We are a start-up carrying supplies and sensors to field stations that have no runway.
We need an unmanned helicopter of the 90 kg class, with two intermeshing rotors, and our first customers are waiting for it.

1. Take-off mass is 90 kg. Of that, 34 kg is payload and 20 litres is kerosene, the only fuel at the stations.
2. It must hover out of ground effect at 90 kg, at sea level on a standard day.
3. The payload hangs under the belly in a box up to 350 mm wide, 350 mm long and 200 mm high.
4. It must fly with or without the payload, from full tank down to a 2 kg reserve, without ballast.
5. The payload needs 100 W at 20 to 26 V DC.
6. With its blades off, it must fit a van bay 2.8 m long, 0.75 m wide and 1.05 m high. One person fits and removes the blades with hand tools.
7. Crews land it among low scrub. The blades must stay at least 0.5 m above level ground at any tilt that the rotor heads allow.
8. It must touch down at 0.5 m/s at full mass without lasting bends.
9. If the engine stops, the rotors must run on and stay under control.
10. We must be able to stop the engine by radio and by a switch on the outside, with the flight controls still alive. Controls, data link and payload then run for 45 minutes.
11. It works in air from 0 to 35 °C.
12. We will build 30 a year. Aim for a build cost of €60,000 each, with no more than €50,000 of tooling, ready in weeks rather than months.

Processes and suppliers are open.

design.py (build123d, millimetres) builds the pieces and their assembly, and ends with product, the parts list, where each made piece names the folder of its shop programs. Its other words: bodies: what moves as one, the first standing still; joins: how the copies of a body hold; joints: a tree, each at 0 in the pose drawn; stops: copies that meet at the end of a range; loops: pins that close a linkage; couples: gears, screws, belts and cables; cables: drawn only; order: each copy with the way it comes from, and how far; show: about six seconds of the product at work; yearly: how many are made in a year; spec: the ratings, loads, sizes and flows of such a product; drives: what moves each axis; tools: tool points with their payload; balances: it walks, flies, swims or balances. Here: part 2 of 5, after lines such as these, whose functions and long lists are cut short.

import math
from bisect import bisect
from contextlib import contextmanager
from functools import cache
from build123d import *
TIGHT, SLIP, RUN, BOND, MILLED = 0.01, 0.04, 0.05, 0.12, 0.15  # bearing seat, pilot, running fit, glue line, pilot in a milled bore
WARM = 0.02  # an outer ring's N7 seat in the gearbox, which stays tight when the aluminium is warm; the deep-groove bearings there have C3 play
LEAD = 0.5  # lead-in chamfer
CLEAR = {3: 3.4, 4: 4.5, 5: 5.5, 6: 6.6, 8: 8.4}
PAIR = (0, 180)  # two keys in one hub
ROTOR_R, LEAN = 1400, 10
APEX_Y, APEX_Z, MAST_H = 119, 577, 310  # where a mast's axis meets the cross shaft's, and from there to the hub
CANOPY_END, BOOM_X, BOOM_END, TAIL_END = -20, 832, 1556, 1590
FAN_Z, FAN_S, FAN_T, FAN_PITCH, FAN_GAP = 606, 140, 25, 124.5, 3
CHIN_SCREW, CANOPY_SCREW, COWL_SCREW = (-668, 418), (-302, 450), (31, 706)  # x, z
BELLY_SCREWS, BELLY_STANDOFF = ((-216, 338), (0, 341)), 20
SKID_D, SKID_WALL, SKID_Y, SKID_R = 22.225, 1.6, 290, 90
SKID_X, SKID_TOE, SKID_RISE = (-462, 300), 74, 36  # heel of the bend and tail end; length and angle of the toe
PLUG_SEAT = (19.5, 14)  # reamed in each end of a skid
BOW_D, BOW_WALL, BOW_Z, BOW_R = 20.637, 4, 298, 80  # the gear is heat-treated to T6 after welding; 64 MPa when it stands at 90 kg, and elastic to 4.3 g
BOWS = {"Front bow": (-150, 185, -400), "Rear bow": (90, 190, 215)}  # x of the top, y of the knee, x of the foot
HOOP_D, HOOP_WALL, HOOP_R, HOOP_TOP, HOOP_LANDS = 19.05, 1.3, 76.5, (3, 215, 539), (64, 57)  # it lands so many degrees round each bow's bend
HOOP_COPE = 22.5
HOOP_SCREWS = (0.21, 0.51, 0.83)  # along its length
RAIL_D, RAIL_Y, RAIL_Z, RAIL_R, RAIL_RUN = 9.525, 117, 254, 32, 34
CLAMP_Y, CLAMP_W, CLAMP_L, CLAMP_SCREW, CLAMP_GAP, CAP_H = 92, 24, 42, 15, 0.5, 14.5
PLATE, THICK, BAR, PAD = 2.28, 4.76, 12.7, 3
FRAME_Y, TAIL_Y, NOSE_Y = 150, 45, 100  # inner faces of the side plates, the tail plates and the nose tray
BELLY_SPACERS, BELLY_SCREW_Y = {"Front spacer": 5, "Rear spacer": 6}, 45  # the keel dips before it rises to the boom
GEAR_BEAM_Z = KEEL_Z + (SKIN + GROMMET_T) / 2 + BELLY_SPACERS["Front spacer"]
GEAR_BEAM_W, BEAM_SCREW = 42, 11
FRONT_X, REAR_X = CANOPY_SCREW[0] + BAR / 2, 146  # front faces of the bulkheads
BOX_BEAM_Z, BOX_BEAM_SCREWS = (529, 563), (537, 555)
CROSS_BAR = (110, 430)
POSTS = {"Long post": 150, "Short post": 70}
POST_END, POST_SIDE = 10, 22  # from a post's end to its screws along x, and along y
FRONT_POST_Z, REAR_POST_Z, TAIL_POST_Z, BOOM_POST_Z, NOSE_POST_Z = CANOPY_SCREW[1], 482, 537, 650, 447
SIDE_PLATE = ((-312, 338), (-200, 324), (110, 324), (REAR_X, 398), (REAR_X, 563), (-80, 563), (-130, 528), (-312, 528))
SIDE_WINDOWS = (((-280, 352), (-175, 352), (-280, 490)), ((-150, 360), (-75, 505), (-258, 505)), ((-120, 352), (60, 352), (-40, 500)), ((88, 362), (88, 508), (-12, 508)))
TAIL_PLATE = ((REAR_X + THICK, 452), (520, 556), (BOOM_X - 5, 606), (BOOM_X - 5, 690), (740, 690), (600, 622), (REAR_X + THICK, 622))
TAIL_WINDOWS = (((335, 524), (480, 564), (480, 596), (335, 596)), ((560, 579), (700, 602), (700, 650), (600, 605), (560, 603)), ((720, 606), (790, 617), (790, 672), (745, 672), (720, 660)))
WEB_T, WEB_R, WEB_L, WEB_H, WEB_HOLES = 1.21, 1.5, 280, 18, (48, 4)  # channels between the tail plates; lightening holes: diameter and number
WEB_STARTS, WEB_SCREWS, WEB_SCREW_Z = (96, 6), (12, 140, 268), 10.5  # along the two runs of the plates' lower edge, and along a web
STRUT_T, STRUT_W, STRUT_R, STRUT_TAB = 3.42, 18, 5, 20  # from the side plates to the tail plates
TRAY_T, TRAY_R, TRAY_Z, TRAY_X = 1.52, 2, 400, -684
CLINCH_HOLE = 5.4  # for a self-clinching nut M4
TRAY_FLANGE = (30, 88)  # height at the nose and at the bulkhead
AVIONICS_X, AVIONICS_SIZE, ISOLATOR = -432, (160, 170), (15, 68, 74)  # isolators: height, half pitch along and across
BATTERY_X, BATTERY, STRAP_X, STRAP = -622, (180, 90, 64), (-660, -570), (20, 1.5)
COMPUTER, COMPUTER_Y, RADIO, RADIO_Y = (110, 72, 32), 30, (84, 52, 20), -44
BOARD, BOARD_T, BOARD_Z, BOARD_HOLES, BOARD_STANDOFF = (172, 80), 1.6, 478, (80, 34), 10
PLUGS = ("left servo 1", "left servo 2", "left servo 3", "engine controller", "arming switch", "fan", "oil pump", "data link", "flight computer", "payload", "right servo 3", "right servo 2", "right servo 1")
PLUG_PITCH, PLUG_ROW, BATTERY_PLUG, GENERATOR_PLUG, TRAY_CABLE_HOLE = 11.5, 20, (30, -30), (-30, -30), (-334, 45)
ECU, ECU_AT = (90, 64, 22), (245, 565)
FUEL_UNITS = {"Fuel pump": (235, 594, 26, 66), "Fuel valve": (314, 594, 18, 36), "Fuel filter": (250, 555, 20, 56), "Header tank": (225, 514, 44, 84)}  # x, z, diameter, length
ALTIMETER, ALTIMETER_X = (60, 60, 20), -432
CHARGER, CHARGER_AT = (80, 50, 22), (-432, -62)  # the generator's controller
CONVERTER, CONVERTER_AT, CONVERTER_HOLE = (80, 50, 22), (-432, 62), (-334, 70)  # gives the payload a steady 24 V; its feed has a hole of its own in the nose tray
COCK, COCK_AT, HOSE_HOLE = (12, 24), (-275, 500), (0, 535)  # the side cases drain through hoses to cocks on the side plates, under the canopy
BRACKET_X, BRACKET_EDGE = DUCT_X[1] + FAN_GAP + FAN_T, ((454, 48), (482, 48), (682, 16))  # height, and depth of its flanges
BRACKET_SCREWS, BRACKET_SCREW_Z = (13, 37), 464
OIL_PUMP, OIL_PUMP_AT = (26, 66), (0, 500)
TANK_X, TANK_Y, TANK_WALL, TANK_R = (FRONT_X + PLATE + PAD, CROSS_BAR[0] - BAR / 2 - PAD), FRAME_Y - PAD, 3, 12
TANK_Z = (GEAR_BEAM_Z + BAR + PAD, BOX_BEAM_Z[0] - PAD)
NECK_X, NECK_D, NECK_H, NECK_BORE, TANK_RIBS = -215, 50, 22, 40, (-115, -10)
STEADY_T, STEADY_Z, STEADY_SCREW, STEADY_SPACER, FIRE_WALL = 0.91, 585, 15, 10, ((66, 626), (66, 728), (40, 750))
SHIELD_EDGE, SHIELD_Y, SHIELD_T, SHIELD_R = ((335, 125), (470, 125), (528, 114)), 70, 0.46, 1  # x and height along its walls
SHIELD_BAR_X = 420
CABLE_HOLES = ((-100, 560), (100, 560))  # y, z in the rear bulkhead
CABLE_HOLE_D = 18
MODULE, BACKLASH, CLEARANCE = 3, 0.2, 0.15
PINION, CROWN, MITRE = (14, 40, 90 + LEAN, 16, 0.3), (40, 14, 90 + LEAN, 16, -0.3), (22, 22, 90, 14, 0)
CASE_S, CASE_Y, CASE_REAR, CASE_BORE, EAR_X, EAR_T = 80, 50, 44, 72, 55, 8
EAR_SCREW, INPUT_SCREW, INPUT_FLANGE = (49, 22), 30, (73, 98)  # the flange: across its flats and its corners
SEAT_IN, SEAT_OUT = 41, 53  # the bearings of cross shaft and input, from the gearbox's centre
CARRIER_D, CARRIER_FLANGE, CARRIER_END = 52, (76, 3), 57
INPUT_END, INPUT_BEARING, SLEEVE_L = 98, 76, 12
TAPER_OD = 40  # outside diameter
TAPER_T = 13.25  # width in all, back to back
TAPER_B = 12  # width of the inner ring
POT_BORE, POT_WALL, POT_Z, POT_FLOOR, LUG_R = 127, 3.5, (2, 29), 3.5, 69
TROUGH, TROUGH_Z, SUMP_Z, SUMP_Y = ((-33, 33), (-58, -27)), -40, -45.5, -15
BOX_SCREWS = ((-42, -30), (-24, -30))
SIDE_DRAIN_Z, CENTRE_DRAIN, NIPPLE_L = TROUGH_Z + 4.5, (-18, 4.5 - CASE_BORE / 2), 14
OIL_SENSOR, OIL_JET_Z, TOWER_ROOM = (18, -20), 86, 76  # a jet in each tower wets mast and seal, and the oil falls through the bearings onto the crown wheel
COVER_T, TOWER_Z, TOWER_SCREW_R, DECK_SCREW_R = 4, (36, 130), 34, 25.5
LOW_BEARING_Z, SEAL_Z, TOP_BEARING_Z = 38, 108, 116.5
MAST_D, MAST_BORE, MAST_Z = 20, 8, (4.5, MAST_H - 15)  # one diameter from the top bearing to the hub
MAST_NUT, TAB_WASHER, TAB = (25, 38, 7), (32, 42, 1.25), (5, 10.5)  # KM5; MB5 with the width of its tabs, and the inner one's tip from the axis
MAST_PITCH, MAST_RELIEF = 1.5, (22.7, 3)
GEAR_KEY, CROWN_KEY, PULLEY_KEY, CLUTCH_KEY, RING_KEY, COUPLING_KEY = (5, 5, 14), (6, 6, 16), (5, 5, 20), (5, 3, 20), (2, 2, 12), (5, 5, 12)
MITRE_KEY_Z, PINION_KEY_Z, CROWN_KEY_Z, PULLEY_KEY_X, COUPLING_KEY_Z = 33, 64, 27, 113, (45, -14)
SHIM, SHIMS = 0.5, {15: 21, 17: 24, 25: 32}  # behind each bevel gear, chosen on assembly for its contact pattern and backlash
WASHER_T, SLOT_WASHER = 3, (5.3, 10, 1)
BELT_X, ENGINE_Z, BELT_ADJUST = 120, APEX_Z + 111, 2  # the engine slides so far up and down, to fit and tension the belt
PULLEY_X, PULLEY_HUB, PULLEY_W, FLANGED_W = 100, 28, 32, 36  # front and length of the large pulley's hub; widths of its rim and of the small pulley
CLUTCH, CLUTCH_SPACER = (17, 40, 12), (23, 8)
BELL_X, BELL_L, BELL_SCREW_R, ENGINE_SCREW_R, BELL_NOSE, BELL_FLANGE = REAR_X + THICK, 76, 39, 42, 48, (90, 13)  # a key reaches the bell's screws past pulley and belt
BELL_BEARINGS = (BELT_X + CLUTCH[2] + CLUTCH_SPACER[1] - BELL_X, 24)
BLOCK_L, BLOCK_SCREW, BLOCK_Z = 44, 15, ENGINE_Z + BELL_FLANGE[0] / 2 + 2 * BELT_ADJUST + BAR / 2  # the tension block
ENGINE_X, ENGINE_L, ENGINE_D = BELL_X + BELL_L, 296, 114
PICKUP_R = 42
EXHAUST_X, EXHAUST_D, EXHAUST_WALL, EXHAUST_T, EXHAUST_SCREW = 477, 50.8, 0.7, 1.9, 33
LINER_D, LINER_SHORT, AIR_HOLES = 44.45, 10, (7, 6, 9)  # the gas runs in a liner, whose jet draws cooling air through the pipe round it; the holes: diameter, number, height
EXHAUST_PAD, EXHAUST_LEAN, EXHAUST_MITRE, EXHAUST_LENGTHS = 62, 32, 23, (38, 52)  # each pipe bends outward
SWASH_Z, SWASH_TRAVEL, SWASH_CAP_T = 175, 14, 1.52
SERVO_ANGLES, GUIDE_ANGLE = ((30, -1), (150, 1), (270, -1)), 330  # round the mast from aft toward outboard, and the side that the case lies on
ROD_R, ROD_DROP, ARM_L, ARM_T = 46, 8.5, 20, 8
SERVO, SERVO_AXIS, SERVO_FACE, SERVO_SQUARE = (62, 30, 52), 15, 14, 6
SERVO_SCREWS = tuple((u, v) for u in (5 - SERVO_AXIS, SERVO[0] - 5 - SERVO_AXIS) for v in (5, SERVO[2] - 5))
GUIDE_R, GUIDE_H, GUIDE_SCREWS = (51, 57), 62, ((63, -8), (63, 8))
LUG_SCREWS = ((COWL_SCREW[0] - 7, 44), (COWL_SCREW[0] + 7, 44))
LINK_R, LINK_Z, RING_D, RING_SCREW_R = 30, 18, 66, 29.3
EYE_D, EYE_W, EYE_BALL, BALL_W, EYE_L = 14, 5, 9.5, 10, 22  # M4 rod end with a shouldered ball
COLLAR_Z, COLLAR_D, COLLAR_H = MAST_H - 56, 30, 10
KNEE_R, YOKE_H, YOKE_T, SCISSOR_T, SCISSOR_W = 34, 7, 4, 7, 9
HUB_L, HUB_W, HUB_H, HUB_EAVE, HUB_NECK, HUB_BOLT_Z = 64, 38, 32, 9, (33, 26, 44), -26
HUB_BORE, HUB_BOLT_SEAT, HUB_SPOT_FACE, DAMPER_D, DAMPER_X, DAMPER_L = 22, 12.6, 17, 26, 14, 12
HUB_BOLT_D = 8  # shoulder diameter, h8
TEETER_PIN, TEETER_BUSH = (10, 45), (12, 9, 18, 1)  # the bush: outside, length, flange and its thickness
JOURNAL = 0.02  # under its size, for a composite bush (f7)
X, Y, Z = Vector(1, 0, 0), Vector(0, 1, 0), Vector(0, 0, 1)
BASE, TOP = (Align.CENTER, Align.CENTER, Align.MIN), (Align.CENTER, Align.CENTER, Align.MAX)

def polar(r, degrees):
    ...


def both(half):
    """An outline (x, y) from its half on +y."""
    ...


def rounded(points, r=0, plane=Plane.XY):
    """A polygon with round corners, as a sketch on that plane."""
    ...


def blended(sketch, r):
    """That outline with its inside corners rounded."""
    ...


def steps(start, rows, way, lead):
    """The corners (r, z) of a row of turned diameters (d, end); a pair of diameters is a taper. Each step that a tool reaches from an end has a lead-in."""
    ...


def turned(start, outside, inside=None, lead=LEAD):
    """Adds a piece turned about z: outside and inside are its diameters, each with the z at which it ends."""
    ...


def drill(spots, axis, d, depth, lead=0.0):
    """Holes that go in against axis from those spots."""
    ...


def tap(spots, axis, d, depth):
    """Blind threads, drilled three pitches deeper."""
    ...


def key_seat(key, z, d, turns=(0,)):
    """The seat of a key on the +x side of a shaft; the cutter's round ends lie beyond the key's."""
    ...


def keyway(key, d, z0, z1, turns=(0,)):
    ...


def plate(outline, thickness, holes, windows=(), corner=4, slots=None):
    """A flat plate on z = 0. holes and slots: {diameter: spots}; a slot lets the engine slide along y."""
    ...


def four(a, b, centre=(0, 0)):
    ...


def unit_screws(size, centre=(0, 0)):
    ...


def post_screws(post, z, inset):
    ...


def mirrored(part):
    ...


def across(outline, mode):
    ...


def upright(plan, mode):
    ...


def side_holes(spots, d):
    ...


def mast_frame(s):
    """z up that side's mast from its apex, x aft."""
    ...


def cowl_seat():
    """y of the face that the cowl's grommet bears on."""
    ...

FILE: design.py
@cache
def make_right_cowl_lug():
    """Stands on the servo deck, in the right mast's frame"""
    frame, (x, z), top = mast_frame(1), COWL_SCREW, TOWER_Z[1] + THICK
    seat = frame.to_local_coords(Vector(x, cowl_seat(), z))
    out = frame.to_local_coords(Vector(x, cowl_seat() + 1, z)) - seat
    with BuildPart() as lug:
        with Locations((x, LUG_SCREWS[0][1], top)):
            Box(24, 10, 4, align=BASE)
        with Locations(Plane(seat, x_dir=X, z_dir=out)):
            Box(7.4, 14, 12, align=TOP)
            Cylinder(4.6, 5, align=TOP)
        split(bisect_by=Plane.XY.offset(top))
        drill([seat], out, 2.8, 12)
        drill([(*spot, top + 4) for spot in LUG_SCREWS], Z, CLEAR[3], 4)
    return lug.part


def make_left_cowl_lug():
    return mirrored(make_right_cowl_lug())


# ================================================================ landing gear
def tube(points, radius, d, wall=0.0):
    """Adds a tube along straight runs between those points, bent at that radius."""
    with BuildLine() as path:
        FilletPolyline(*points, radius=radius)
    with BuildSketch(Plane(points[0], z_dir=Vector(points[1]) - Vector(points[0]))) as ring:
        Circle(d / 2)
        if wall:
            Circle(d / 2 - wall, mode=Mode.SUBTRACT)
    sweep(ring.sketch, path.wire())


def notch(spot, way, d):
    """Copes a tube's end to another tube, which runs that way through the spot."""
    drill([spot + way * 60], way, d, 120)


def skid_path():
    toe = polar(SKID_TOE, SKID_RISE)
    return [Vector(SKID_X[1], 0, 0), Vector(SKID_X[0], 0, 0), Vector(SKID_X[0] - toe[0], 0, toe[1])]


def skid_ends():
    tail, heel, toe = skid_path()
    return [(tail, X), (toe, (toe - heel).normalized())]


def make_skid():
    with BuildPart() as skid:
        tube(skid_path(), SKID_R, SKID_D, SKID_WALL)
        for end, out in skid_ends():
            drill([end], out, PLUG_SEAT[0], PLUG_SEAT[1] + 2)
    return skid.part


def make_skid_plug():
    stem, length, r = PLUG_SEAT[0] + 0.08, PLUG_SEAT[1], SKID_D / 2
    with BuildPart() as plug:
        turned(-length, [((stem - 1.2, stem), 2 - length), (stem, 0), (SKID_D, 8)], lead=0)
        fillet(plug.edges().filter_by(GeomType.CIRCLE).group_by(Axis.Z)[-1], r * 0.6)
    return plug.part


def bow_path(name):
    """From the left foot over the top to the right foot; the origin is the middle of the top."""
    x, knee, foot = BOWS[name]
    return [Vector(foot - x, -SKID_Y, SKID_D / 2 - BOW_Z), Vector(0, -knee, 0), Vector(0, knee, 0), Vector(foot - x, SKID_Y, SKID_D / 2 - BOW_Z)]


def bow(name):
    path = bow_path(name)
    with BuildPart() as part:
        tube(path, BOW_R, BOW_D, BOW_WALL)
        for foot in (path[0], path[-1]):
            notch(foot, X, SKID_D)
    return part.part


def make_front_bow():
    return bow("Front bow")


def make_rear_bow():
    return bow("Rear bow")


def hoop_feet(s):
    """Where the hoop lands on each bow, and the way that the bow runs there."""
    feet = []
    for name, turn in zip(BOWS, HOOP_LANDS):
        _, _, knee, foot = bow_path(name)
        leg = (foot - knee).normalized()
        down, (c, n) = (leg - Y * leg.Y).normalized(), polar(1, turn)
        spot = knee + Y * BOW_R * (n - math.tan(math.acos(leg.Y) / 2)) + down * BOW_R * (1 - c) + Vector(BOWS[name][0], 0, BOW_Z)
        way = Y * c + down * n
        feet.append((Vector(spot.X, s * spot.Y, spot.Z), Vector(way.X, s * way.Y, way.Z)))
    return feet


def hoop_path(s):
    """Two legs and the corner that the arch rounds off."""
    (front, _), (rear, _) = hoop_feet(s)
    top = Vector(HOOP_TOP[0], s * HOOP_TOP[1], HOOP_TOP[2])
    plane = Plane(front, x_dir=rear - front, z_dir=(rear - front).cross(top - front))
    centre = plane.to_local_coords(top + (Z - plane.z_dir * plane.z_dir.Z).normalized() * -HOOP_R)
    base = (rear - front).length
    a, b = [math.atan2(centre.Y, run) + math.asin(HOOP_R / math.hypot(run, centre.Y)) for run in (centre.X, base - centre.X)]
    return [front, plane.from_local_coords(Vector(*polar(base * math.sin(b) / math.sin(a + b), math.degrees(a)))), rear]


def hoop_screws(s):
    """Spot and outward direction of the three bolts for side loads."""
    front, corner, rear = hoop_path(s)
    out = (rear - front).cross(corner - front).normalized() * -s
    with BuildLine() as path:
        FilletPolyline(front, corner, rear, radius=HOOP_R)
    line = path.wire()
    return [(line @ (t if (line @ 0 - front).length < 1 else 1 - t), out) for t in HOOP_SCREWS]


def hoop_copes(s):
    """A spot on each cope's axis, and its direction; the cope is wider than the bow, and touches it in the crotch."""
    corner = hoop_path(s)[1]
    return [(spot - (corner - spot - way * (corner - spot).dot(way)).normalized() * (HOOP_COPE - BOW_D) / 2, way) for spot, way in hoop_feet(s)]


def hoop(s):
    with BuildPart() as part:
        tube(hoop_path(s), HOOP_R, HOOP_D, HOOP_WALL)
        for spot, way in hoop_copes(s):
            notch(spot, way, HOOP_COPE)
        for spot, out in hoop_screws(s):
            drill([spot + out * HOOP_D], out, CLEAR[5], 2 * HOOP_D)
    return part.part


def make_left_hoop():
    return hoop(-1)


def make_right_hoop():
    return hoop(1)


def rail_path():
    front, rear = (x for x, _, _ in BOWS.values())
    return [Vector(front, 0, BOW_Z), Vector(front + RAIL_RUN, 0, RAIL_Z), Vector(rear - RAIL_RUN, 0, RAIL_Z), Vector(rear, 0, BOW_Z)]


def make_payload_rail():
    path = rail_path()
    with BuildPart() as rail:
        tube(path, RAIL_R, RAIL_D)
        for end in (path[0], path[-1]):
            notch(end, Y, BOW_D)
    return rail.part


def bow_clamp(height):
    """One half of a clamp; the bow's axis is y."""
    with BuildPart() as half:
        with Locations((0, 0, CLAMP_GAP)):
            Box(CLAMP_L, CLAMP_W, height - CLAMP_GAP, align=BASE)
        chamfer(half.edges().filter_by(Axis.Y), 1)
        drill([(0, CLAMP_W / 2, 0)], Y, BOW_D, CLAMP_W)
        drill([(x, 0, height) for x in (-CLAMP_SCREW, CLAMP_SCREW)], Z, CLEAR[5], height)
    return half.part


def make_bow_saddle():
    return bow_clamp(GEAR_BEAM_Z - BOW_Z)


def make_bow_cap():
    return bow_clamp(CAP_H)


# ================================================================ frame
def gear_beam_plan():
    wide = CLAMP_Y - CLAMP_W / 2 - 4
    half = [(-GEAR_BEAM_W / 2, FRAME_Y), (GEAR_BEAM_W / 2, FRAME_Y), (GEAR_BEAM_W / 2, wide), (8, wide - 18)]
    return [*half, *[(x, -y) for x, y in half[:0:-1]], (-GEAR_BEAM_W / 2, -FRAME_Y), (-GEAR_BEAM_W / 2, -wide), (-8, 18 - wide), (-8, wide - 18), (-GEAR_BEAM_W / 2, wide)]


def make_gear_beam():
    with BuildPart() as beam:
        extrude(rounded(gear_beam_plan(), 2), BAR, dir=Z)
        drill([(x, y, BAR) for x, y in four(CLAMP_SCREW, CLAMP_Y)], Z, 5, BAR)
        drill([(0, s * BELLY_SCREW_Y, BAR) for s in (-1, 1)], Z, 4, BAR)
        with BuildSketch():
            with Locations((0, -CLAMP_Y - 17), (0, CLAMP_Y + 17)):
                RectangleRounded(14, 44, 6)
        extrude(amount=BAR, mode=Mode.SUBTRACT)
        for s in (-1, 1):
            tap([(x, s * FRAME_Y, BAR / 2) for x in (-BEAM_SCREW, BEAM_SCREW)], Y * s, 5, 11)
    return beam.part


def box_screws():
    """y and z of the screws between the gearbox and its beams."""
    return [(s * p.Y, p.Z) for s in (-1, 1) for p in (mast_frame(1).from_local_coords((0, y, z)) for y, z in BOX_SCREWS)]


def make_gearbox_beam():
    """Drawn flat: x runs across the aircraft, y up."""
    low, high = BOX_BEAM_Z
    half = [(FRAME_Y, low), (FRAME_Y, high), (54, high), (38, APEX_Z - CASE_BORE / 2 - 1)]
    with BuildPart() as beam:
        extrude(rounded([*half, *[(-x, y) for x, y in half[::-1]]], 2), BAR, dir=Z)
        drill([(y, z, BAR) for y, z in box_screws()], Z, CLEAR[6], BAR)
        with BuildSketch():
            with Locations((-114, (low + high) / 2), (114, (low + high) / 2)):
                RectangleRounded(34, 22, 6)
        extrude(amount=BAR, mode=Mode.SUBTRACT)
        for s in (-1, 1):
            tap([(s * FRAME_Y, z, BAR / 2) for z in BOX_BEAM_SCREWS], X * s, 5, 11)
    return beam.part


def post(name):
    with BuildPart() as part:
        Box(BAR, BAR, POSTS[name])
        drill([(BAR / 2, 0, z) for z in post_screws(name, 0, POST_END)], X, 4, BAR)
        drill([(0, BAR / 2, z) for z in [*post_screws(name, 0, POST_SIDE), 0]], Y, 4, BAR)
    return part.part


def make_long_post():
    return post("Long post")


def make_short_post():
    return post("Short post")


def make_cross_bar():
    with BuildPart() as bar:
        Box(BAR, 2 * FRAME_Y, BAR)
        for s in (-1, 1):
            tap([(0, s * FRAME_Y, 0)], Y * s, 5, 11)
    return bar.part


def make_shield_bar():
    with BuildPart() as bar:
        Box(BAR, 2 * TAIL_Y, BAR)
        drill([(0, s * TAIL_Y / 2, BAR / 2) for s in (-1, 1)], Z, 4, BAR)
        for s in (-1, 1):
            tap([(0, s * TAIL_Y, 0)], Y * s, 4, 11)
    return bar.part


def side_plate_screws():
    """x, z of the screws in a side plate, by thread."""
    beams = [(x + k * BEAM_SCREW, GEAR_BEAM_Z + BAR / 2) for x, _, _ in BOWS.values() for k in (-1, 1)]
    return {5: [*beams, CROSS_BAR, *[(k * (EAR_X + BAR / 2), z) for k in (-1, 1) for z in BOX_BEAM_SCREWS]],
            4: [(x, z) for x, mid in ((FRONT_X - BAR / 2, FRONT_POST_Z), (REAR_X - BAR / 2, REAR_POST_Z)) for z in post_screws("Long post", mid, POST_SIDE)]}


def make_side_plate():
    screws = side_plate_screws()
    holes = {CLEAR[5]: screws[5], CLEAR[4]: [*screws[4], CANOPY_SCREW, *BELLY_SCREWS], CLEAR[3]: foot_screws(*COCK_AT, COCK[1]), 24: [HOSE_HOLE]}
    return plate(SIDE_PLATE, PLATE, holes, SIDE_WINDOWS)


def front_screws(y, name, z):
    return [(s * (y - BAR / 2), at) for s in (-1, 1) for at in post_screws(name, z, POST_END)]


def make_front_bulkhead():
    low, high = TANK_Z
    holes = {CLEAR[4]: front_screws(FRAME_Y, "Long post", FRONT_POST_Z) + front_screws(NOSE_Y, "Short post", NOSE_POST_Z), CLEAR[3]: four(*BOARD_HOLES, (0, BOARD_Z))}
    windows = [[(-115, low + 14), (115, low + 14), (115, TRAY_Z - 4), (-115, TRAY_Z - 4)], [(-62, 416), (62, 416), (62, high - 14), (-62, high - 14)]]
    return plate([(-FRAME_Y, low + 6), (FRAME_Y, low + 6), (FRAME_Y, high + 2), (-FRAME_Y, high + 2)], PLATE, holes, windows)


def bell_screws():
    return [(y, ENGINE_Z + z) for y, z in (polar(BELL_SCREW_R, 45 + 90 * k) for k in range(4))]


def block_screws():
    return [(s * BLOCK_SCREW, BLOCK_Z) for s in (-1, 1)]


def make_rear_bulkhead():
    half = [(FRAME_Y, 404), (FRAME_Y, 575), (62, 640), (42, ENGINE_Z + 34), (BLOCK_L / 2 + 2, BLOCK_Z + 9)]
    holes = {CLEAR[4]: front_screws(FRAME_Y, "Long post", REAR_POST_Z) + front_screws(TAIL_Y, "Long post", TAIL_POST_Z) + block_screws(), CABLE_HOLE_D: CABLE_HOLES, 8: [(0, APEX_Z + PICKUP_R)], 40: [(0, APEX_Z)]}
    windows = [[(s * 58, 420), (s * 128, 420), (s * 128, 484), (s * 58, 484)] for s in (-1, 1)] + [[(-22, 420), (22, 420), (22, 540), (-22, 540)]]
    return plate([*half, *[(-y, z) for y, z in half[::-1]]], THICK, holes, windows, slots={CLEAR[5]: bell_screws(), BELL_NOSE: [(0, ENGINE_Z)]})


def make_tension_block():
    """Its screw draws the engine bell up its slots, until each run of the belt pulls 350 N."""
    with BuildPart() as block:
        Box(BAR, BLOCK_L, BAR)
        drill([(BAR / 2, y, 0) for y, _ in block_screws()], X, 4, BAR)
        drill([(0, 0, BAR / 2)], Z, CLEAR[5], BAR)
    return block.part


def steady_x():
    return ENGINE_X + ENGINE_L + STEADY_SPACER


def tail_plate_screws():
    posts = [(x, z) for x, name, mid in ((BELL_X + BAR / 2, "Long post", TAIL_POST_Z), (BOOM_X - 5 - BAR / 2, "Short post", BOOM_POST_Z)) for z in post_screws(name, mid, POST_SIDE)]
    return posts + [(steady_x() - BAR / 2, STEADY_Z)] + [(SHIELD_BAR_X, TAIL_PLATE[-1][1] - BAR / 2)]


def web_places():
    """The frame of each web: x runs along the tail plates' lower edge, and z up from it."""
    corners = [Vector(x, 0, z) for x, z in TAIL_PLATE[:3]]
    runs = [(b - a).normalized() for a, b in zip(corners, corners[1:])]
    return [Plane(corner + run * start, x_dir=run, z_dir=run.cross(Y)) for corner, run, start in zip(corners, runs, WEB_STARTS)]


def web_screws():
    return [(p.X, p.Z) for place in web_places() for p in (place.from_local_coords((x, 0, WEB_SCREW_Z)) for x in WEB_SCREWS)]


def strut_ends():
    """x, z of a strut's screws: the lower one of a rear post, and the middle one of the front web."""
    return side_plate_screws()[4][2], web_screws()[1]


def strut_path():
    """x and z along the middle of its thickness: a tab on the side plate, the run inward, and a tab on the tail plate."""
    length, outer, inner = math.dist(*strut_ends()), STRUT_T / 2, STRUT_T / 2 + TAIL_Y - FRAME_Y
    return [(-STRUT_W / 2, outer), (STRUT_TAB, outer), (length - STRUT_TAB, inner), (length + STRUT_W / 2, inner)]


def foot_screws(x, z, length):
    return [(x + k * length / 4, z) for k in (-1, 1)]


def fuel_screws(name):
    x, z, _, length = FUEL_UNITS[name]
    return foot_screws(x, z, length)


def make_left_tail_plate():
    return plate(TAIL_PLATE, PLATE, {CLEAR[4]: tail_plate_screws() + web_screws(), CLEAR[3]: unit_screws(ECU, ECU_AT)}, TAIL_WINDOWS, 3)


def make_right_tail_plate():
    return plate(TAIL_PLATE, PLATE, {CLEAR[4]: tail_plate_screws() + web_screws(), CLEAR[3]: [p for name in FUEL_UNITS for p in fuel_screws(name)]}, TAIL_WINDOWS, 3)


def make_engine_steady():
    """A stainless leaf that bends as the hot engine grows, and walls off the boom from it. Drawn flat: x runs across the aircraft, y up."""
    half = [(TAIL_Y - 5, STEADY_Z - 7), (TAIL_Y - 5, FIRE_WALL[0][1]), *FIRE_WALL]
    holes, slots = {CLEAR[4]: [(s * TAIL_Y / 2, STEADY_Z) for s in (-1, 1)]}, {CLEAR[5]: [(s * STEADY_SCREW, ENGINE_Z) for s in (-1, 1)]}
    return plate([*half, *[(-x, y) for x, y in half[::-1]]], STEADY_T, holes, corner=3, slots=slots)


def channel(x0, x1, half, heights, t, r):
    """Adds a sheet with both long edges bent up; half is its inside half width, and its underside is z = 0."""
    with BuildSketch(Plane.YZ.offset(x0)) as profile:
        with Locations((0, 200)):
            RectangleRounded(2 * (half + t), 400, r + t)
            RectangleRounded(2 * half, 400 - 2 * t, r, mode=Mode.SUBTRACT)
    extrude(profile.sketch, x1 - x0, dir=X)
    across(rounded([(x0, -1), (x1, -1), *[(x, h) for x, h in heights[::-1]]], plane=Plane.XZ), Mode.INTERSECT)


def web_flange():
    return [(0, WEB_H), (WEB_L, WEB_H)]


def make_tail_web():
    """Joins the tail plates into one channel, which takes the boom's side loads."""
    d, count = WEB_HOLES
    with BuildPart() as web:
        channel(0, WEB_L, TAIL_Y - WEB_T, web_flange(), WEB_T, WEB_R)
        drill([(WEB_L * (k + 0.5) / count, 0, WEB_T) for k in range(count)], Z, d, WEB_T)
        side_holes([(x, WEB_SCREW_Z) for x in WEB_SCREWS], CLINCH_HOLE)
    return web.part


def make_tail_strut():
    path = strut_path()
    with BuildPart() as strut:
        with BuildLine(Plane.XZ) as middle:
            FilletPolyline(*path, radius=STRUT_R + STRUT_T / 2)
        with BuildSketch(Plane.YZ.offset(path[0][0])) as bar:
            with Locations((0, STRUT_T / 2)):
                Rectangle(STRUT_W, STRUT_T)
        sweep(bar.sketch, middle.wire())
        fillet(strut.edges().filter_by(Axis.Z).filter_by(lambda edge: not 0 < edge.center().X < path[-1][0] - 1), 3)
        drill([(x, 0, STRUT_T) for x in (0, math.dist(*strut_ends()))], Z, CLEAR[4], FRAME_Y)
    return strut.part


def bracket_screws():
    return [(BRACKET_X + x, BRACKET_SCREW_Z) for x in BRACKET_SCREWS]


def make_cooler_bracket():
    """Stands between the nose tray's flanges, with the fan before it and cooler and pump behind. Drawn flat: x runs up, and z aft."""
    (y, z), fan = OIL_PUMP_AT, four(FAN_PITCH / 2, FAN_PITCH / 2, (FAN_Z, 0))
    with BuildPart() as bracket:
        channel(BRACKET_EDGE[0][0], BRACKET_EDGE[-1][0], NOSE_Y - WEB_T, BRACKET_EDGE, WEB_T, WEB_R)
        for d, spots in {FAN_S - 4: [(FAN_Z, 0)], CLEAR[4]: fan, CLEAR[3]: [p[::-1] for p in foot_screws(y, z, OIL_PUMP[1])], 48: both([(z - 4, 60)])}.items():
            drill([(*spot, WEB_T) for spot in spots], Z, d, WEB_T)
        side_holes([(BRACKET_SCREW_Z, x) for x in BRACKET_SCREWS], CLINCH_HOLE)
    return bracket.part


def tray_flange():
    return [(TRAY_X, TRAY_FLANGE[0]), (FRONT_X - 40, TRAY_FLANGE[1]), (FRONT_X - 0.5, TRAY_FLANGE[1])]


def tray_holes():
    """Holes in the nose tray's floor (x, y), slots for the straps, and holes in its flanges (x, height)."""
    floor = {CLEAR[4]: four(*ISOLATOR[1:], (AVIONICS_X, 0)), CLEAR[3]: unit_screws(ALTIMETER, (ALTIMETER_X, 0)) + unit_screws(CHARGER, CHARGER_AT) + unit_screws(CONVERTER, CONVERTER_AT), 56: [(sum(STRAP_X) / 2, 0)], 30: [(ALTIMETER_X, 0)], 14: [*both([TRAY_CABLE_HOLE]), CONVERTER_HOLE]}
    slots = [(x, s * (BATTERY[1] + STRAP[1]) / 2) for x in STRAP_X for s in (-1, 1)]
    return floor, slots, [(CHIN_SCREW[0], CHIN_SCREW[1] - TRAY_Z)], [(FRONT_X - BAR / 2, z - TRAY_Z) for z in post_screws("Short post", NOSE_POST_Z, POST_SIDE)]


def make_nose_tray():
    floor, slots, clinched, screwed = tray_holes()
    with BuildPart() as tray:
        channel(TRAY_X, FRONT_X - 0.5, NOSE_Y, tray_flange(), TRAY_T, TRAY_R)
        for d, spots in floor.items():
            drill([(x, y, TRAY_T) for x, y in spots], Z, d, TRAY_T)
        with BuildSketch():
            with Locations(*slots):
                SlotOverall(STRAP[0] + 6, 4)
        extrude(amount=TRAY_T, mode=Mode.SUBTRACT)
        side_holes(clinched, CLINCH_HOLE)
        side_holes(screwed + [(x, z - TRAY_Z) for x, z in bracket_screws()], CLEAR[4])
    return tray.part


def make_avionics_tray():
    holes = {CLEAR[4]: four(*ISOLATOR[1:]), CLEAR[3]: unit_screws(COMPUTER, (0, COMPUTER_Y)) + unit_screws(RADIO, (0, RADIO_Y))}
    a, b = AVIONICS_SIZE[0] / 2, AVIONICS_SIZE[1] / 2
    return plate([(-a, -b), (a, -b), (a, b), (-a, b)], TRAY_T, holes, [[(-36, COMPUTER_Y - 22), (36, COMPUTER_Y - 22), (36, COMPUTER_Y + 22), (-36, COMPUTER_Y + 22)]], 8)


def make_heat_shield():
    with BuildPart() as shield:
        channel(SHIELD_EDGE[0][0], SHIELD_EDGE[-1][0], SHIELD_Y, SHIELD_EDGE, SHIELD_T, SHIELD_R)
        drill([(SHIELD_BAR_X, s * TAIL_Y / 2, SHIELD_T) for s in (-1, 1)], Z, CLEAR[4], SHIELD_T)
    return shield.part


def make_tank_pad():
    return plate([(-6, -100), (6, -100), (6, 100), (-6, 100)], PAD, {}, corner=2)


def tank_body(inset):
    with BuildPart() as body:
        with Locations((sum(TANK_X) / 2, 0, sum(TANK_Z) / 2)):
            Box(TANK_X[1] - TANK_X[0] - 2 * inset, 2 * (TANK_Y - inset), TANK_Z[1] - TANK_Z[0] - 2 * inset)
        fillet(body.edges(), TANK_R - inset)
        with Locations((NECK_X, 0, TANK_Z[1] - 10)):
            Cylinder(NECK_D / 2 - inset, NECK_H + 10 - inset, align=BASE)
        rims = body.edges().filter_by(GeomType.CIRCLE).filter_by(lambda e: abs(e.radius - NECK_D / 2 + inset) < 0.01).group_by(Axis.Z)
        fillet(rims[0], 4 + inset)
        drill([(x, TANK_Y, z) for x in TANK_RIBS for z in (TANK_Z[0] - 7, TANK_Z[1] + 7)], Y, 24 + 2 * inset, 2 * TANK_Y)
    return body.part


def make_tank():
    """20 litres."""
    with BuildPart() as tank:
        add(tank_body(0))
        add(tank_body(TANK_WALL), mode=Mode.SUBTRACT)
        drill([(NECK_X, 0, TANK_Z[1] + NECK_H)], Z, NECK_BORE, 2 * TANK_WALL)
    return tank.part


def plug_spot(name):
    """Where that plug's first pin stands on the power board."""
    return ((len(PLUGS) - 1) / 2 - PLUGS.index(name)) * PLUG_PITCH, PLUG_ROW


def make_power_board():
    a, b = BOARD[0] / 2, BOARD[1] / 2
    return plate([(-a, -b), (a, -b), (a, b), (-a, b)], BOARD_T, {3.2: four(*BOARD_HOLES)}, corner=0)


# ================================================================ gearbox
def cone_of(gear):
    """Pitch angle, cone distance, addendum, dedendum and the toe's scale."""
    teeth, mate, shaft, face, shift = gear
    angle = math.atan2(polar(1, shaft)[1], mate / teeth + polar(1, shaft)[0])
    distance = MODULE * teeth / 2 / math.sin(angle)
    return angle, distance, MODULE * (1 + shift), MODULE * (1 + CLEARANCE - shift), 1 - face / distance


def on_cone(gear, h, scale=1.0):
    """r and z of the point h over the pitch cone at the heel, scaled toward the apex at the origin."""
    angle, distance = cone_of(gear)[:2]
    return scale * (distance * math.sin(angle) + h * math.cos(angle)), scale * (distance * math.cos(angle) - h * math.sin(angle))


def flank(gear, count=7):
    """Half a gap on the back cone, from the root outward: its width and the height over the pitch cone. An involute of 20 degrees."""
    angle, _, addendum, dedendum, _ = cone_of(gear)
    r, pressure = MODULE * gear[0] / 2 / math.cos(angle), math.radians(20)
    involute = lambda a: math.tan(a) - a
    half = (MODULE * (math.pi / 2 - 2 * gear[4] * math.tan(pressure)) + BACKLASH) / (2 * r) - involute(pressure)
    radii = [r - dedendum + (addendum + dedendum + 0.6) * k / (count - 1) for k in range(count)]
    turns = [half + involute(math.acos(min(r * math.cos(pressure) / rho, 1))) for rho in radii]
    return [(rho * math.sin(t), rho * math.cos(t) - r) for rho, t in zip(radii, turns)]


def gap_point(gear, w, h, scale=1.0):
    r, z = on_cone(gear, h, scale)
    return Vector(r, w * scale, z)


def gear_faces(gear):
    """z of the recessed front face and of the back face."""
    rim = cone_of(gear)[3] + (4.4 if gear is CROWN else 1.1)
    return round(on_cone(gear, -rim, cone_of(gear)[4])[1], 1), round(on_cone(gear, -rim)[1], 1), rim


def bevel_blank(gear, bore, hub):
    """Adds the turned blank. hub: its diameters, each with the z at which it ends."""
    _, _, addendum, _, toe = cone_of(gear)
    front, back, rim = gear_faces(gear)
    cones = [(on_cone(gear, -rim, toe)[0], front), on_cone(gear, addendum, toe), on_cone(gear, addendum), (on_cone(gear, -rim)[0], back)]
    neck = [(hub[0][0] / 2, back), *steps(back, hub, 1, 0.3)[2:]]
    revolve(rounded(cones + neck + steps(front, [(bore, hub[-1][1])], -1, LEAD)[::-1], plane=Plane.XZ), Axis.Z)


def gap_angles(gear):
    """The crown wheel has a gap on its keyway's side, the others a tooth."""
    return [(k + (0 if gear is CROWN else 0.5)) * 360 / gear[0] for k in range(gear[0])]

def cut_teeth(gear):
    def outline(scale):
        sides = [[gap_point(gear, s * w, h, scale) for w, h in flank(gear)] for s in (-1, 1)]
        return Wire([Edge.make_spline(sides[0]), Edge.make_line(sides[0][-1], sides[1][-1]), Edge.make_spline(sides[1][::-1]), Edge.make_line(sides[1][0], sides[0][0])])

    gap = Solid.make_loft([outline(cone_of(gear)[4] - 0.03), outline(1.03)], ruled=True)
    add([gap.rotate(Axis.Z, turn) for turn in gap_angles(gear)], mode=Mode.SUBTRACT)


def make_pinion():
    with BuildPart() as gear:
        bevel_blank(PINION, 15, [(24, APEX_Y - SEAT_OUT - SHIM)])
        keyway(GEAR_KEY, 15, 0, APEX_Y)
        cut_teeth(PINION)
    return gear.part


def make_mitre_gear():
    with BuildPart() as gear:
        bevel_blank(MITRE, 17, [(30, SEAT_IN - SHIM)])
        keyway(GEAR_KEY, 17, 0, APEX_Y, PAIR)
        cut_teeth(MITRE)
    return gear.part


def make_crown_wheel():
    with BuildPart() as gear:
        bevel_blank(CROWN, 25, [(38, LOW_BEARING_Z - SHIM)])
        keyway(CROWN_KEY, 25, 0, APEX_Y)
        drill([(*polar(31, 30 + 60 * k), LOW_BEARING_Z) for k in range(6)], Z, 16, LOW_BEARING_Z)
        cut_teeth(CROWN)
    return gear.part


def shaft_end():
    """How far the cross shaft reaches to each side."""
    return APEX_Y - gear_faces(PINION)[0] - 0.4


def make_cross_shaft():
    """z runs to the aircraft's right; the mitre gear sits on its left."""
    end, seat, collar = shaft_end(), SEAT_OUT - 0.3, gear_faces(MITRE)[0]
    with BuildPart() as shaft:
        turned(-end, [(15 + TIGHT, -seat), (17 + TIGHT, -collar), (21, SEAT_IN), (17 + TIGHT, seat), (15 + TIGHT, end)])
        for s in (-1, 1):
            key_seat(GEAR_KEY, s * PINION_KEY_Z, 15)
            tap([(0, 0, s * end)], Z * s, 6, 12)
        key_seat(GEAR_KEY, -MITRE_KEY_Z, 17, PAIR)
    return shaft.part


def make_input_shaft():
    front, end = gear_faces(MITRE)[0] + 0.4, PULLEY_X + PULLEY_HUB - 0.4
    with BuildPart() as shaft:
        turned(front, [(17 + TIGHT, SEAT_OUT), (21, INPUT_BEARING), (17 + TIGHT, end)])
        key_seat(GEAR_KEY, MITRE_KEY_Z, 17, PAIR)
        key_seat(PULLEY_KEY, PULLEY_KEY_X, 17, PAIR)
        tap([(0, 0, front)], -Z, 6, 12)
        tap([(0, 0, end)], Z, 6, 12)
    return shaft.part


def make_end_washer():
    with BuildPart() as washer:
        turned(0, [(21, WASHER_T)], [(6.4, WASHER_T)], 0.3)
    return washer.part


def make_spacer_sleeve():
    with BuildPart() as sleeve:
        turned(0, [(25, SLEEVE_L)], [(17 + SLIP, SLEEVE_L)], 0.6)
    return sleeve.part


def ring_groove(d, z, play=SLIP):
    """Turned diameters up to the end of a groove for a 2 mm O-ring in a spigot of d."""
    return [(d - play, z), (d - 3.2, z + 2.65)]


def make_bearing_carrier():
    """Holds a cross shaft bearing, and spigots a side case to the centre case."""
    flange = CASE_Y - CARRIER_FLANGE[1]
    with BuildPart() as carrier:
        turned(SEAT_IN - 2, [*ring_groove(CASE_BORE, SEAT_IN + 0.5), (CASE_BORE - SLIP, flange), (CARRIER_FLANGE[0] - 0.2, CASE_Y), *ring_groove(CARRIER_D, CASE_Y + 2), (CARRIER_D - SLIP, CARRIER_END)],
               [(CASE_BORE - 8, SEAT_IN), (40 - WARM, SEAT_OUT), (35, CARRIER_END)])
    return carrier.part


def make_centre_case():
    side, inner = CASE_S / 2, CASE_Y - EAR_T
    with BuildPart() as case:
        with BuildSketch(Plane.XY.offset(-side)):
            Polygon(*both([(-side, inner), (-EAR_X, inner), (-EAR_X, CASE_Y), (EAR_X, CASE_Y), (EAR_X, inner), (CASE_REAR, inner)]), align=None)
        extrude(amount=CASE_S)
        drill([(0, CASE_Y, 0)], Y, CASE_BORE, 2 * CASE_Y)
        drill([(CASE_REAR, 0, 0)], X, CASE_BORE, CASE_REAR, LEAD)
        for s in (-1, 1):
            drill([(0, s * CASE_Y, 0)], Y * s, *CARRIER_FLANGE, LEAD)
            drill([(0, s * (CASE_Y - CARRIER_FLANGE[1]), 0)], Y * s, CASE_BORE, 1, LEAD)
            drill([(x, s * CASE_Y, z) for x, z in four(*EAR_SCREW)], Y * s, CLEAR[5], EAR_T)
        drill([(0, 0, side)], Z, 8, 6)  # breather, M8 x 1
        drill([(-side, *CENTRE_DRAIN)], -X, 8, 8)  # drain, M8 x 1
        drill([(-side, *CENTRE_DRAIN)], -X, 7, side)
        tap([(CASE_REAR, y, z) for y, z in four(INPUT_SCREW, INPUT_SCREW)], X, 5, 10.5)
        drill([(-side, *OIL_SENSOR)], -X, 8, 14)  # oil temperature sensor, M8 x 1
        drill([(-side, 0, -10)], -X, 12, 10)  # sight glass, M12 x 1
    return case.part


def cup_seats():
    """Where the cups of the input's two taper roller bearings stand on the housing's shoulder."""
    return SEAT_IN + TAPER_T, INPUT_BEARING + TAPER_B - TAPER_T


def make_input_housing():
    (front, rear), (square, wide), seat = cup_seats(), INPUT_FLANGE, TAPER_OD - WARM
    with BuildPart() as housing:
        turned(CASE_REAR - 7, [*ring_groove(CASE_BORE, CASE_REAR - 5), (CASE_BORE - SLIP, CASE_REAR), (wide, CASE_REAR + 7), (50, INPUT_END)], [(CASE_BORE - 10, SEAT_IN), (seat, front), (35, rear), (seat, INPUT_END)])
        Box(square, square, 4 * INPUT_END, mode=Mode.INTERSECT)
        drill([(x, y, CASE_REAR + 7) for x, y in four(INPUT_SCREW, INPUT_SCREW)], Z, CLEAR[5], 7)
    return housing.part


def lug_spots():
    return [polar(LUG_R, 60 * k) for k in range(6)]


def pot_plan():
    with BuildSketch() as plan:
        Circle(POT_BORE / 2 + POT_WALL)
        with Locations(*lug_spots()):
            Circle(5.5)
    return blended(plan.sketch, 10)


def joint_face():
    """The face that meets the centre case, in the side case's frame: its z runs along the cross shaft to the centre, its y up."""
    way = Vector(0, *(-c for c in polar(1, LEAN)))
    return Plane(way * (APEX_Y - CASE_Y), x_dir=X, z_dir=way)


def make_side_case():
    """z is the mast's axis, and y points outboard."""
    face, (floor, top), sump = joint_face(), POT_Z, rounded([(-EAR_X, -80), (EAR_X, -80), (EAR_X, SUMP_Y), (-EAR_X, SUMP_Y)], 3)
    with BuildPart() as case:
        extrude(Plane.XY.offset(floor - POT_FLOOR) * blended(pot_plan() + sump, 9.8), top - floor + POT_FLOOR, dir=Z)
        extrude(Plane.XY.offset(SUMP_Z) * sump, floor - SUMP_Z, dir=Z)
        split(bisect_by=face, keep=Keep.BOTTOM)
        drill([(0, 0, top)], Z, POT_BORE, top - floor, LEAD)
        (x0, x1), (y0, y1) = TROUGH
        extrude(rounded([(x0, y0), (x1, y0), (x1, y1 + 6), (x0, y1 + 6)], 9, Plane.XY.offset(TROUGH_Z)), floor - TROUGH_Z, dir=Z, mode=Mode.SUBTRACT)
        drill([face.origin], face.z_dir, CARRIER_D, 20, LEAD)
        tap([face.from_local_coords((x, y, 0)) for x, y in four(*EAR_SCREW)], face.z_dir, 5, 10)
        tap([(x, y, top) for x, y in lug_spots()], Z, 5, 10)
        for s in (-1, 1):
            tap([(s * EAR_X, y, z) for y, z in BOX_SCREWS], X * s, 6, 14.5)
        drill([(0, SUMP_Y, SIDE_DRAIN_Z)], Y, 8, 8)  # drain, M8 x 1
    return case.part


def make_case_cover():
    top = POT_Z[1]
    with BuildPart() as cover:
        turned(top - 7, [*ring_groove(POT_BORE, top - 5, MILLED), (POT_BORE - MILLED, top), (2 * LUG_R + 13, top + COVER_T), (80, TOWER_Z[0]), (47 - WARM - SLIP, LOW_BEARING_Z)], [(POT_BORE - 9, top), (42, LOW_BEARING_Z)])
        upright(pot_plan(), Mode.INTERSECT)
        drill([(x, y, top + COVER_T) for x, y in lug_spots()], Z, CLEAR[5], COVER_T)
        drill([(*polar(TOWER_SCREW_R, 30 + 60 * k), TOWER_Z[0]) for k in range(6)], Z, 5, TOWER_Z[0] - top)
    return cover.part


def deck_spots():
    return [polar(DECK_SCREW_R, 90 * k) for k in range(4)]


def make_tower():
    low, top = TOWER_Z
    with BuildPart() as tower:
        turned(low, [(80, low + 6), (54, LOW_BEARING_Z + 28), (47, top - 14), (59, top)], [(47 - WARM, LOW_BEARING_Z + 24), (41, TOWER_ROOM), (30, SEAL_Z), (35, TOP_BEARING_Z), (42 - WARM, top)])
        drill([(-23.5, 0, OIL_JET_Z)], -X, 6, 12)  # oil jet, M6
        drill([(*polar(TOWER_SCREW_R, 30 + 60 * k), low + 6) for k in range(6)], Z, CLEAR[5], 6)
        tap([(x, y, top) for x, y in deck_spots()], Z, 4, 9)
    return tower.part


def mast_thread_end():
    return gear_faces(CROWN)[0] - 1


def make_mast():
    """The blades lie along x. Above its collar it has no shoulder, and the swashplate's ball slides on it."""
    (low, top), (relief, long), thread_end = MAST_Z, MAST_RELIEF, mast_thread_end()
    with BuildPart() as mast:
        turned(low, [(MAST_NUT[0], thread_end), (relief, thread_end + long), (25 + TIGHT, LOW_BEARING_Z + 24), (29, LOW_BEARING_Z + 27), ((29, MAST_D + TIGHT), TOWER_ROOM), (MAST_D + TIGHT, TOWER_Z[1]), (MAST_D - JOURNAL, top)],
               [(MAST_BORE, top)])
        key_seat(CROWN_KEY, CROWN_KEY_Z, 25)
        with BuildSketch(Plane((0.2 - TAB[1], 0, low), x_dir=Z, z_dir=-X)):
            SlotCenterToCenter(2 * (gear_faces(CROWN)[0] + 0.4 - low), TAB[0] + 0.2)  # for the tab washer
        extrude(amount=MAST_D, mode=Mode.SUBTRACT)
        drill([(0, MAST_D, COLLAR_Z)], Y, 4, 2 * MAST_D)
        drill([(MAST_D, 0, MAST_H + HUB_BOLT_Z)], X, HUB_BOLT_D, 2 * MAST_D)
    return mast.part


# ================================================================ belt stage and exhaust
def make_engine_bell():
    """Carries the pulley shaft on the rear bulkhead, and the engine on its far flange"""
    (front, rear), (wide, thick) = BELL_BEARINGS, BELL_FLANGE
    with BuildPart() as bell:
        turned(front, [(BELL_NOSE - 0.4, 0), (wide, thick), (44, 32), (58, BELL_L - 6), (94, BELL_L)], [(40 - TIGHT, front + 12), (31, rear), (35 - TIGHT, rear + 11), (52, BELL_L)])
        drill([(*polar(BELL_SCREW_R, 45 + 90 * k), thick) for k in range(4)], Z, 5, thick)
        tap([(wide / 2, 0, BAR / 2)], X, 5, 12)
        drill([(*polar(ENGINE_SCREW_R, 90 * k), BELL_L) for k in range(4)], Z, CLEAR[5], 6)
    return bell.part


def make_pulley_shaft():
    (front, rear), middle = BELL_BEARINGS, BELT_X - BELL_X
    start = middle - CLUTCH[2] + 0.4
    with BuildPart() as shaft:
        turned(start, [(17 + TIGHT, front + 12), (21, rear), (17 + TIGHT, rear + 10), (14, rear + 28)])
        key_seat(CLUTCH_KEY, middle, 17)
        key_seat(COUPLING_KEY, COUPLING_KEY_Z[0], 14)
        tap([(0, 0, start)], -Z, 6, 12)
    return shaft.part


def make_pulley_spacer():
    wide, length = CLUTCH_SPACER
    with BuildPart() as spacer:
        turned(0, [(wide, length)], [(17.1, length)], 0.3)
    return spacer.part


def make_exhaust_flange():
    with BuildPart() as flange:
        with BuildSketch():
            Circle(EXHAUST_D / 2 + 4)
            SlotCenterToCenter(2 * EXHAUST_SCREW, 16)
        extrude(amount=EXHAUST_T)
        drill([(0, 0, EXHAUST_T)], Z, LINER_D - 2 * EXHAUST_WALL, EXHAUST_T)
        drill([(s * EXHAUST_SCREW, 0, EXHAUST_T) for s in (-1, 1)], Z, CLEAR[4], EXHAUST_T)
    return flange.part


def exhaust_pipe(d, length):
    """A tube along z, cut square at 0 and mitred at its length."""
    with BuildPart() as pipe:
        Cylinder(d / 2, length + d, align=BASE)
        drill([(0, 0, 0)], -Z, d - 2 * EXHAUST_WALL, length + d)
        split(bisect_by=Plane((0, 0, length), z_dir=(polar(1, EXHAUST_MITRE)[1], 0, polar(1, EXHAUST_MITRE)[0])), keep=Keep.BOTTOM)
    return pipe.part


def air_holes():
    """Spot and outward direction of the holes round a riser's foot."""
    _, count, high = AIR_HOLES
    return [(out * EXHAUST_D / 2 + Z * high, out) for out in (Vector(*polar(1, 360 * k / count)) for k in range(count))]


def make_exhaust_riser():
    with BuildPart() as riser:
        add(exhaust_pipe(EXHAUST_D, EXHAUST_LENGTHS[0]))
        for spot, out in air_holes():
            drill([spot], out, AIR_HOLES[0], 3)
    return riser.part


def make_exhaust_outlet():
    return exhaust_pipe(EXHAUST_D, EXHAUST_LENGTHS[1])


def make_riser_liner():
    return exhaust_pipe(LINER_D, EXHAUST_LENGTHS[0])


def make_outlet_liner():
    return exhaust_pipe(LINER_D, EXHAUST_LENGTHS[1] - LINER_SHORT)


# ================================================================ controls
def servo_spot(angle, side, u, v):
    """x and y of a point u outward from a servo's rod and v toward its case."""
    (c, s), r = polar(1, angle), ROD_R + u
    return r * c - side * v * s, r * s + side * v * c


def servo_screws(angle, side):
    return [servo_spot(angle, side, ARM_L + u, SERVO_FACE + v) for u, v in SERVO_SCREWS]


def guide_screws():
    return [servo_spot(GUIDE_ANGLE, 1, r - ROD_R, v) for r, v in GUIDE_SCREWS]


def servo_deck_plan():
    far = ARM_L + SERVO[0] - SERVO_AXIS
    with BuildSketch() as plan:
        Circle(35)
        for angle, side in SERVO_ANGLES:
            paddle = [(-ROD_R + 10, 0), (-14, 0), (-12, SERVO_FACE - 1), (far + 1, SERVO_FACE - 1), (far + 1, SERVO_FACE + SERVO[2] + 1), (2, SERVO_FACE + SERVO[2] + 1), (-ROD_R - 14, 30)]
            add(rounded([servo_spot(angle, side, *p) for p in paddle][::side], 5))
        add(rounded([servo_spot(GUIDE_ANGLE, 1, u, v) for u, v in ((-20, -15), (24, -15), (24, 15), (-20, 15))], 5))
        (x0, y), (x1, _) = LUG_SCREWS
        add(rounded([(-8, 28), (x0 - 2, 18), (x0 + 2, y - 9), (x1 + 6, y - 6), (x1 + 6, y + 6), (x0 - 12, y + 6)], 3))
        for angle, side in SERVO_ANGLES:
            window = [(ARM_L, SERVO_FACE + 11), (far - 11, SERVO_FACE + 11), (far - 11, SERVO_FACE + SERVO[2] - 11), (ARM_L, SERVO_FACE + SERVO[2] - 11)]
            add(rounded([servo_spot(angle, side, *p) for p in window][::side], 6), mode=Mode.SUBTRACT)
    return plan.sketch


def make_servo_deck():
    """As on the right mast; the left one lies the other way up."""
    with BuildPart() as deck:
        extrude(servo_deck_plan(), THICK, dir=Z)
        drill([(0, 0, THICK)], Z, 42.2, THICK)
        drill([(x, y, THICK) for x, y in deck_spots() + [p for servo in SERVO_ANGLES for p in servo_screws(*servo)]], Z, CLEAR[4], THICK)
        drill([(x, y, THICK) for x, y in guide_screws()], Z, 4, THICK)
        drill([(x, y, THICK) for x, y in LUG_SCREWS], Z, 3, THICK)
    return deck.part


def make_tower_cap():
    """Its spigot keeps the top bearing in."""
    deck = TOWER_Z[1] + THICK
    with BuildPart() as cap:
        turned(TOP_BEARING_Z + 12.2, [(42 - WARM - SLIP, deck), (59, deck + 4)], [(36, deck + 1), (MAST_D + 2, deck + 4)], 0.3)
        drill([(x, y, deck + 4) for x, y in deck_spots()], Z, CLEAR[4], 4)
    return cap.part


def make_swash_guide():
    """x points away from the mast; it stands on z = 0."""
    near, far = GUIDE_R
    with BuildPart() as guide:
        with BuildSketch(Plane.XZ):
            Polygon((near, 0), (far + 12, 0), (far + 12, 6), (far, 6), (far, GUIDE_H), (near, GUIDE_H), align=None)
        extrude(amount=13, both=True)
        with BuildSketch(Plane.YZ):
            with Locations((0, GUIDE_H / 2 + 2)):
                SlotOverall(GUIDE_H - 12, 4.3, rotation=90)
        extrude(amount=far + 12, mode=Mode.SUBTRACT)
        drill([(x, y, 6) for x, y in GUIDE_SCREWS], Z, CLEAR[4], 6)
    return guide.part


def rod_lugs():
    """Spot and normal of each lug's face on the fixed ring."""
    return [(Vector(*servo_spot(a, 1, 0, BALL_W / 2), -ROD_DROP), Vector(*polar(1, a - 90))) for a in (60, 180, 300)]


def fixed_ring_plan():
    with BuildSketch() as plan:
        Circle(RING_D / 2)
        for angle in (60, 180, 300):
            add(rounded([servo_spot(angle, 1, *p) for p in ((-30, BALL_W / 2), (5, BALL_W / 2), (5, BALL_W / 2 + 9), (-30, BALL_W / 2 + 12))]))
        Rectangle(GUIDE_R[0] - 4, 10, align=(Align.MIN, Align.CENTER))
    return blended(plan.sketch, 3.4)


def make_fixed_ring():
    """The origin is the ball's centre, and x points to the guide."""
    low, high = -ROD_DROP - 4.5, -ROD_DROP + 4.5
    with BuildPart() as ring:
        turned(low, [(106, high), (RING_D - 1, 0)], [(48, -7), (52 - TIGHT, 0)], 0.3)
        extrude(Plane.XY.offset(low) * fixed_ring_plan(), 30, dir=Z, mode=Mode.INTERSECT)
        for spot, normal in rod_lugs():
            drill([spot], normal, 4, 11)
        drill([(GUIDE_R[0] - 4, 0, -ROD_DROP)], X, 4, 16)
        tap([(x, y, 0) for x, y in ring_spots()], Z, 3, 6)
    return ring.part


def make_swash_nut():
    with BuildPart() as nut:
        turned(7, [(43.5, 12)], [(38, 12)], 0.3)
        with Locations((-21.5, 0, 11.25), (21.5, 0, 11.25)):
            Box(6, 4, 1.5, mode=Mode.SUBTRACT)  # for a pin spanner
    return nut.part


def ring_spots():
    return [polar(RING_SCREW_R, 45 + 90 * k) for k in range(4)]


def make_swash_cap():
    """Keeps the bearing in the fixed ring."""
    with BuildPart() as cap:
        Cylinder((RING_D - 1) / 2, SWASH_CAP_T, align=BASE)
        drill([(0, 0, SWASH_CAP_T)], Z, 48, SWASH_CAP_T)
        drill([(x, y, SWASH_CAP_T) for x, y in ring_spots()], Z, CLEAR[3], SWASH_CAP_T)
    return cap.part


def link_lugs():
    """Spot and normal of the lugs for the scissors and for the two pitch links."""
    return [(Vector(*polar(LINK_R, a), LINK_Z) + Vector(*polar(BALL_W / 2, a - 90)), Vector(*polar(1, a + 90))) for a in (0, 90, 270)]


def turning_ring_blank(wide, top):
    """Its foot is threaded M38 x 1 for the nut."""
    return -12, [(38, -8.2), (36.6, -6.7), (40 + TIGHT, 0), (43, 7), (wide, top)], [(32, -6), (35 - 2 * TIGHT, 9), (38, top)]


def make_turning_ring():
    """It holds the ball's race, so that ball and ring turn with the mast."""
    with BuildPart() as ring:
        turned(*turning_ring_blank(RING_D + 8, 10), 0.3)
        Cylinder(RING_D / 2, 4 * LINK_Z, mode=Mode.INTERSECT)
        for spot, normal in link_lugs():
            with BuildSketch(Plane((spot.X, spot.Y, 7), x_dir=-normal, z_dir=Z)):
                with Locations((3.5, 0)):
                    RectangleRounded(7, 9, 1)
            extrude(amount=LINK_Z + 4.5 - 7)
            drill([spot], normal, 4, 7)
    return ring.part


def make_servo_arm():
    """z is the servo's axis, and the rod end sits at x = ARM_L."""
    with BuildPart() as arm:
        with BuildSketch():
            with BuildLine():
                lean = math.degrees(math.asin(2.5 / ARM_L))
                a, b = polar(7, 90 - lean), polar(4.5, 90 - lean)
                ThreePointArc(a, (-7, 0), (a[0], -a[1]))
                Line((a[0], -a[1]), (ARM_L + b[0], -b[1]))
                ThreePointArc((ARM_L + b[0], -b[1]), (ARM_L + 4.5, 0), (ARM_L + b[0], b[1]))
                Line((ARM_L + b[0], b[1]), a)
            make_face()
        extrude(amount=ARM_T, dir=Z)
        Box(SERVO_SQUARE, SERVO_SQUARE, ARM_T, align=BASE, mode=Mode.SUBTRACT)
        drill([(ARM_L, 0, ARM_T)], Z, 4, ARM_T)
    return arm.part


# ================================================================ heads: the origin is the hub's centre, and the blades lie along x
def make_collar():
    with BuildPart() as collar:
        turned(-COLLAR_H / 2, [(COLLAR_D, COLLAR_H / 2)], [(MAST_D, COLLAR_H / 2)])
        drill([(0, COLLAR_D, 0)], Y, 4, 2 * COLLAR_D)
    return collar.part


def make_scissor_yoke():
    """Rocks on the collar's pin, along y"""
    inner, outer, ear = COLLAR_D / 2 + 0.2, COLLAR_D / 2 + 0.2 + YOKE_T, SCISSOR_T / 2 + RUN
    with BuildPart() as yoke:
        with BuildSketch(Plane.XY.offset(-YOKE_H / 2)):
            add(rounded(both([(-4.5, outer), (15, outer), (28, ear + 3.5), (KNEE_R + 4, ear + 3.5)]), 2))
            add(rounded(both([(-15, inner), (12, inner), (19, 6)]), 4), mode=Mode.SUBTRACT)
            add(rounded(both([(KNEE_R + 15, ear), (KNEE_R - 10, ear)]), 2.2), mode=Mode.SUBTRACT)
        extrude(amount=YOKE_H, dir=Z)
        drill([(0, outer, 0)], Y, 4.03, 2 * outer)
        drill([(KNEE_R, outer, 0)], Y, 4, 2 * outer)
    return yoke.part


def scissor_length():
    return math.hypot(KNEE_R - LINK_R, COLLAR_Z - SWASH_Z - LINK_Z) - EYE_L - 2


def make_scissor_link():
    """Hangs from the yoke's pin, along y"""
    length = scissor_length()
    with BuildPart() as link:
        with BuildSketch(Plane.XZ):
            Circle(SCISSOR_W / 2)
            Rectangle(SCISSOR_W, length, align=(Align.CENTER, Align.MAX))
        extrude(amount=SCISSOR_T / 2, both=True)
        drill([(0, SCISSOR_T / 2, 0)], Y, 4.03, SCISSOR_T)
        tap([(0, 0, -length)], -Z, 4, 11)
    return link.part


def make_hub():
    """Its crown is low and round, since the other rotor's blades pass over it."""
    (wide, slim, drop), side, top = HUB_NECK, HUB_W / 2, HUB_H / 2
    with BuildPart() as hub:
        with BuildSketch(Plane.YZ):
            with BuildLine():
                ThreePointArc((side, HUB_EAVE), (0, top), (-side, HUB_EAVE))
                Polyline((-side, HUB_EAVE), (-side, -top), (side, -top), (side, HUB_EAVE))
            make_face()
        extrude(amount=HUB_L / 2, both=True)
        with Locations((0, 0, -top)):
            Cone(slim / 2, wide / 2, drop - top, align=TOP)
        drill([(0, 0, -drop)], -Z, MAST_D, drop + MAST_Z[1] - MAST_H, LEAD)
        drill([(HUB_L / 2, 0, 0)], X, HUB_BORE, HUB_L)
        for s in (-1, 1):
            drill([(s * HUB_L / 2, 0, 0)], X * s, DAMPER_D, HUB_L / 2 - DAMPER_X, LEAD)
            drill([(s * wide / 2, 0, HUB_BOLT_Z)], X * s, HUB_SPOT_FACE, wide / 2 - HUB_BOLT_SEAT)
            drill([(0, s * side, 0)], Y * s, TEETER_BUSH[0], side, LEAD)
        drill([(wide / 2, 0, HUB_BOLT_Z)], X, HUB_BOLT_D, wide)
    return hub.part
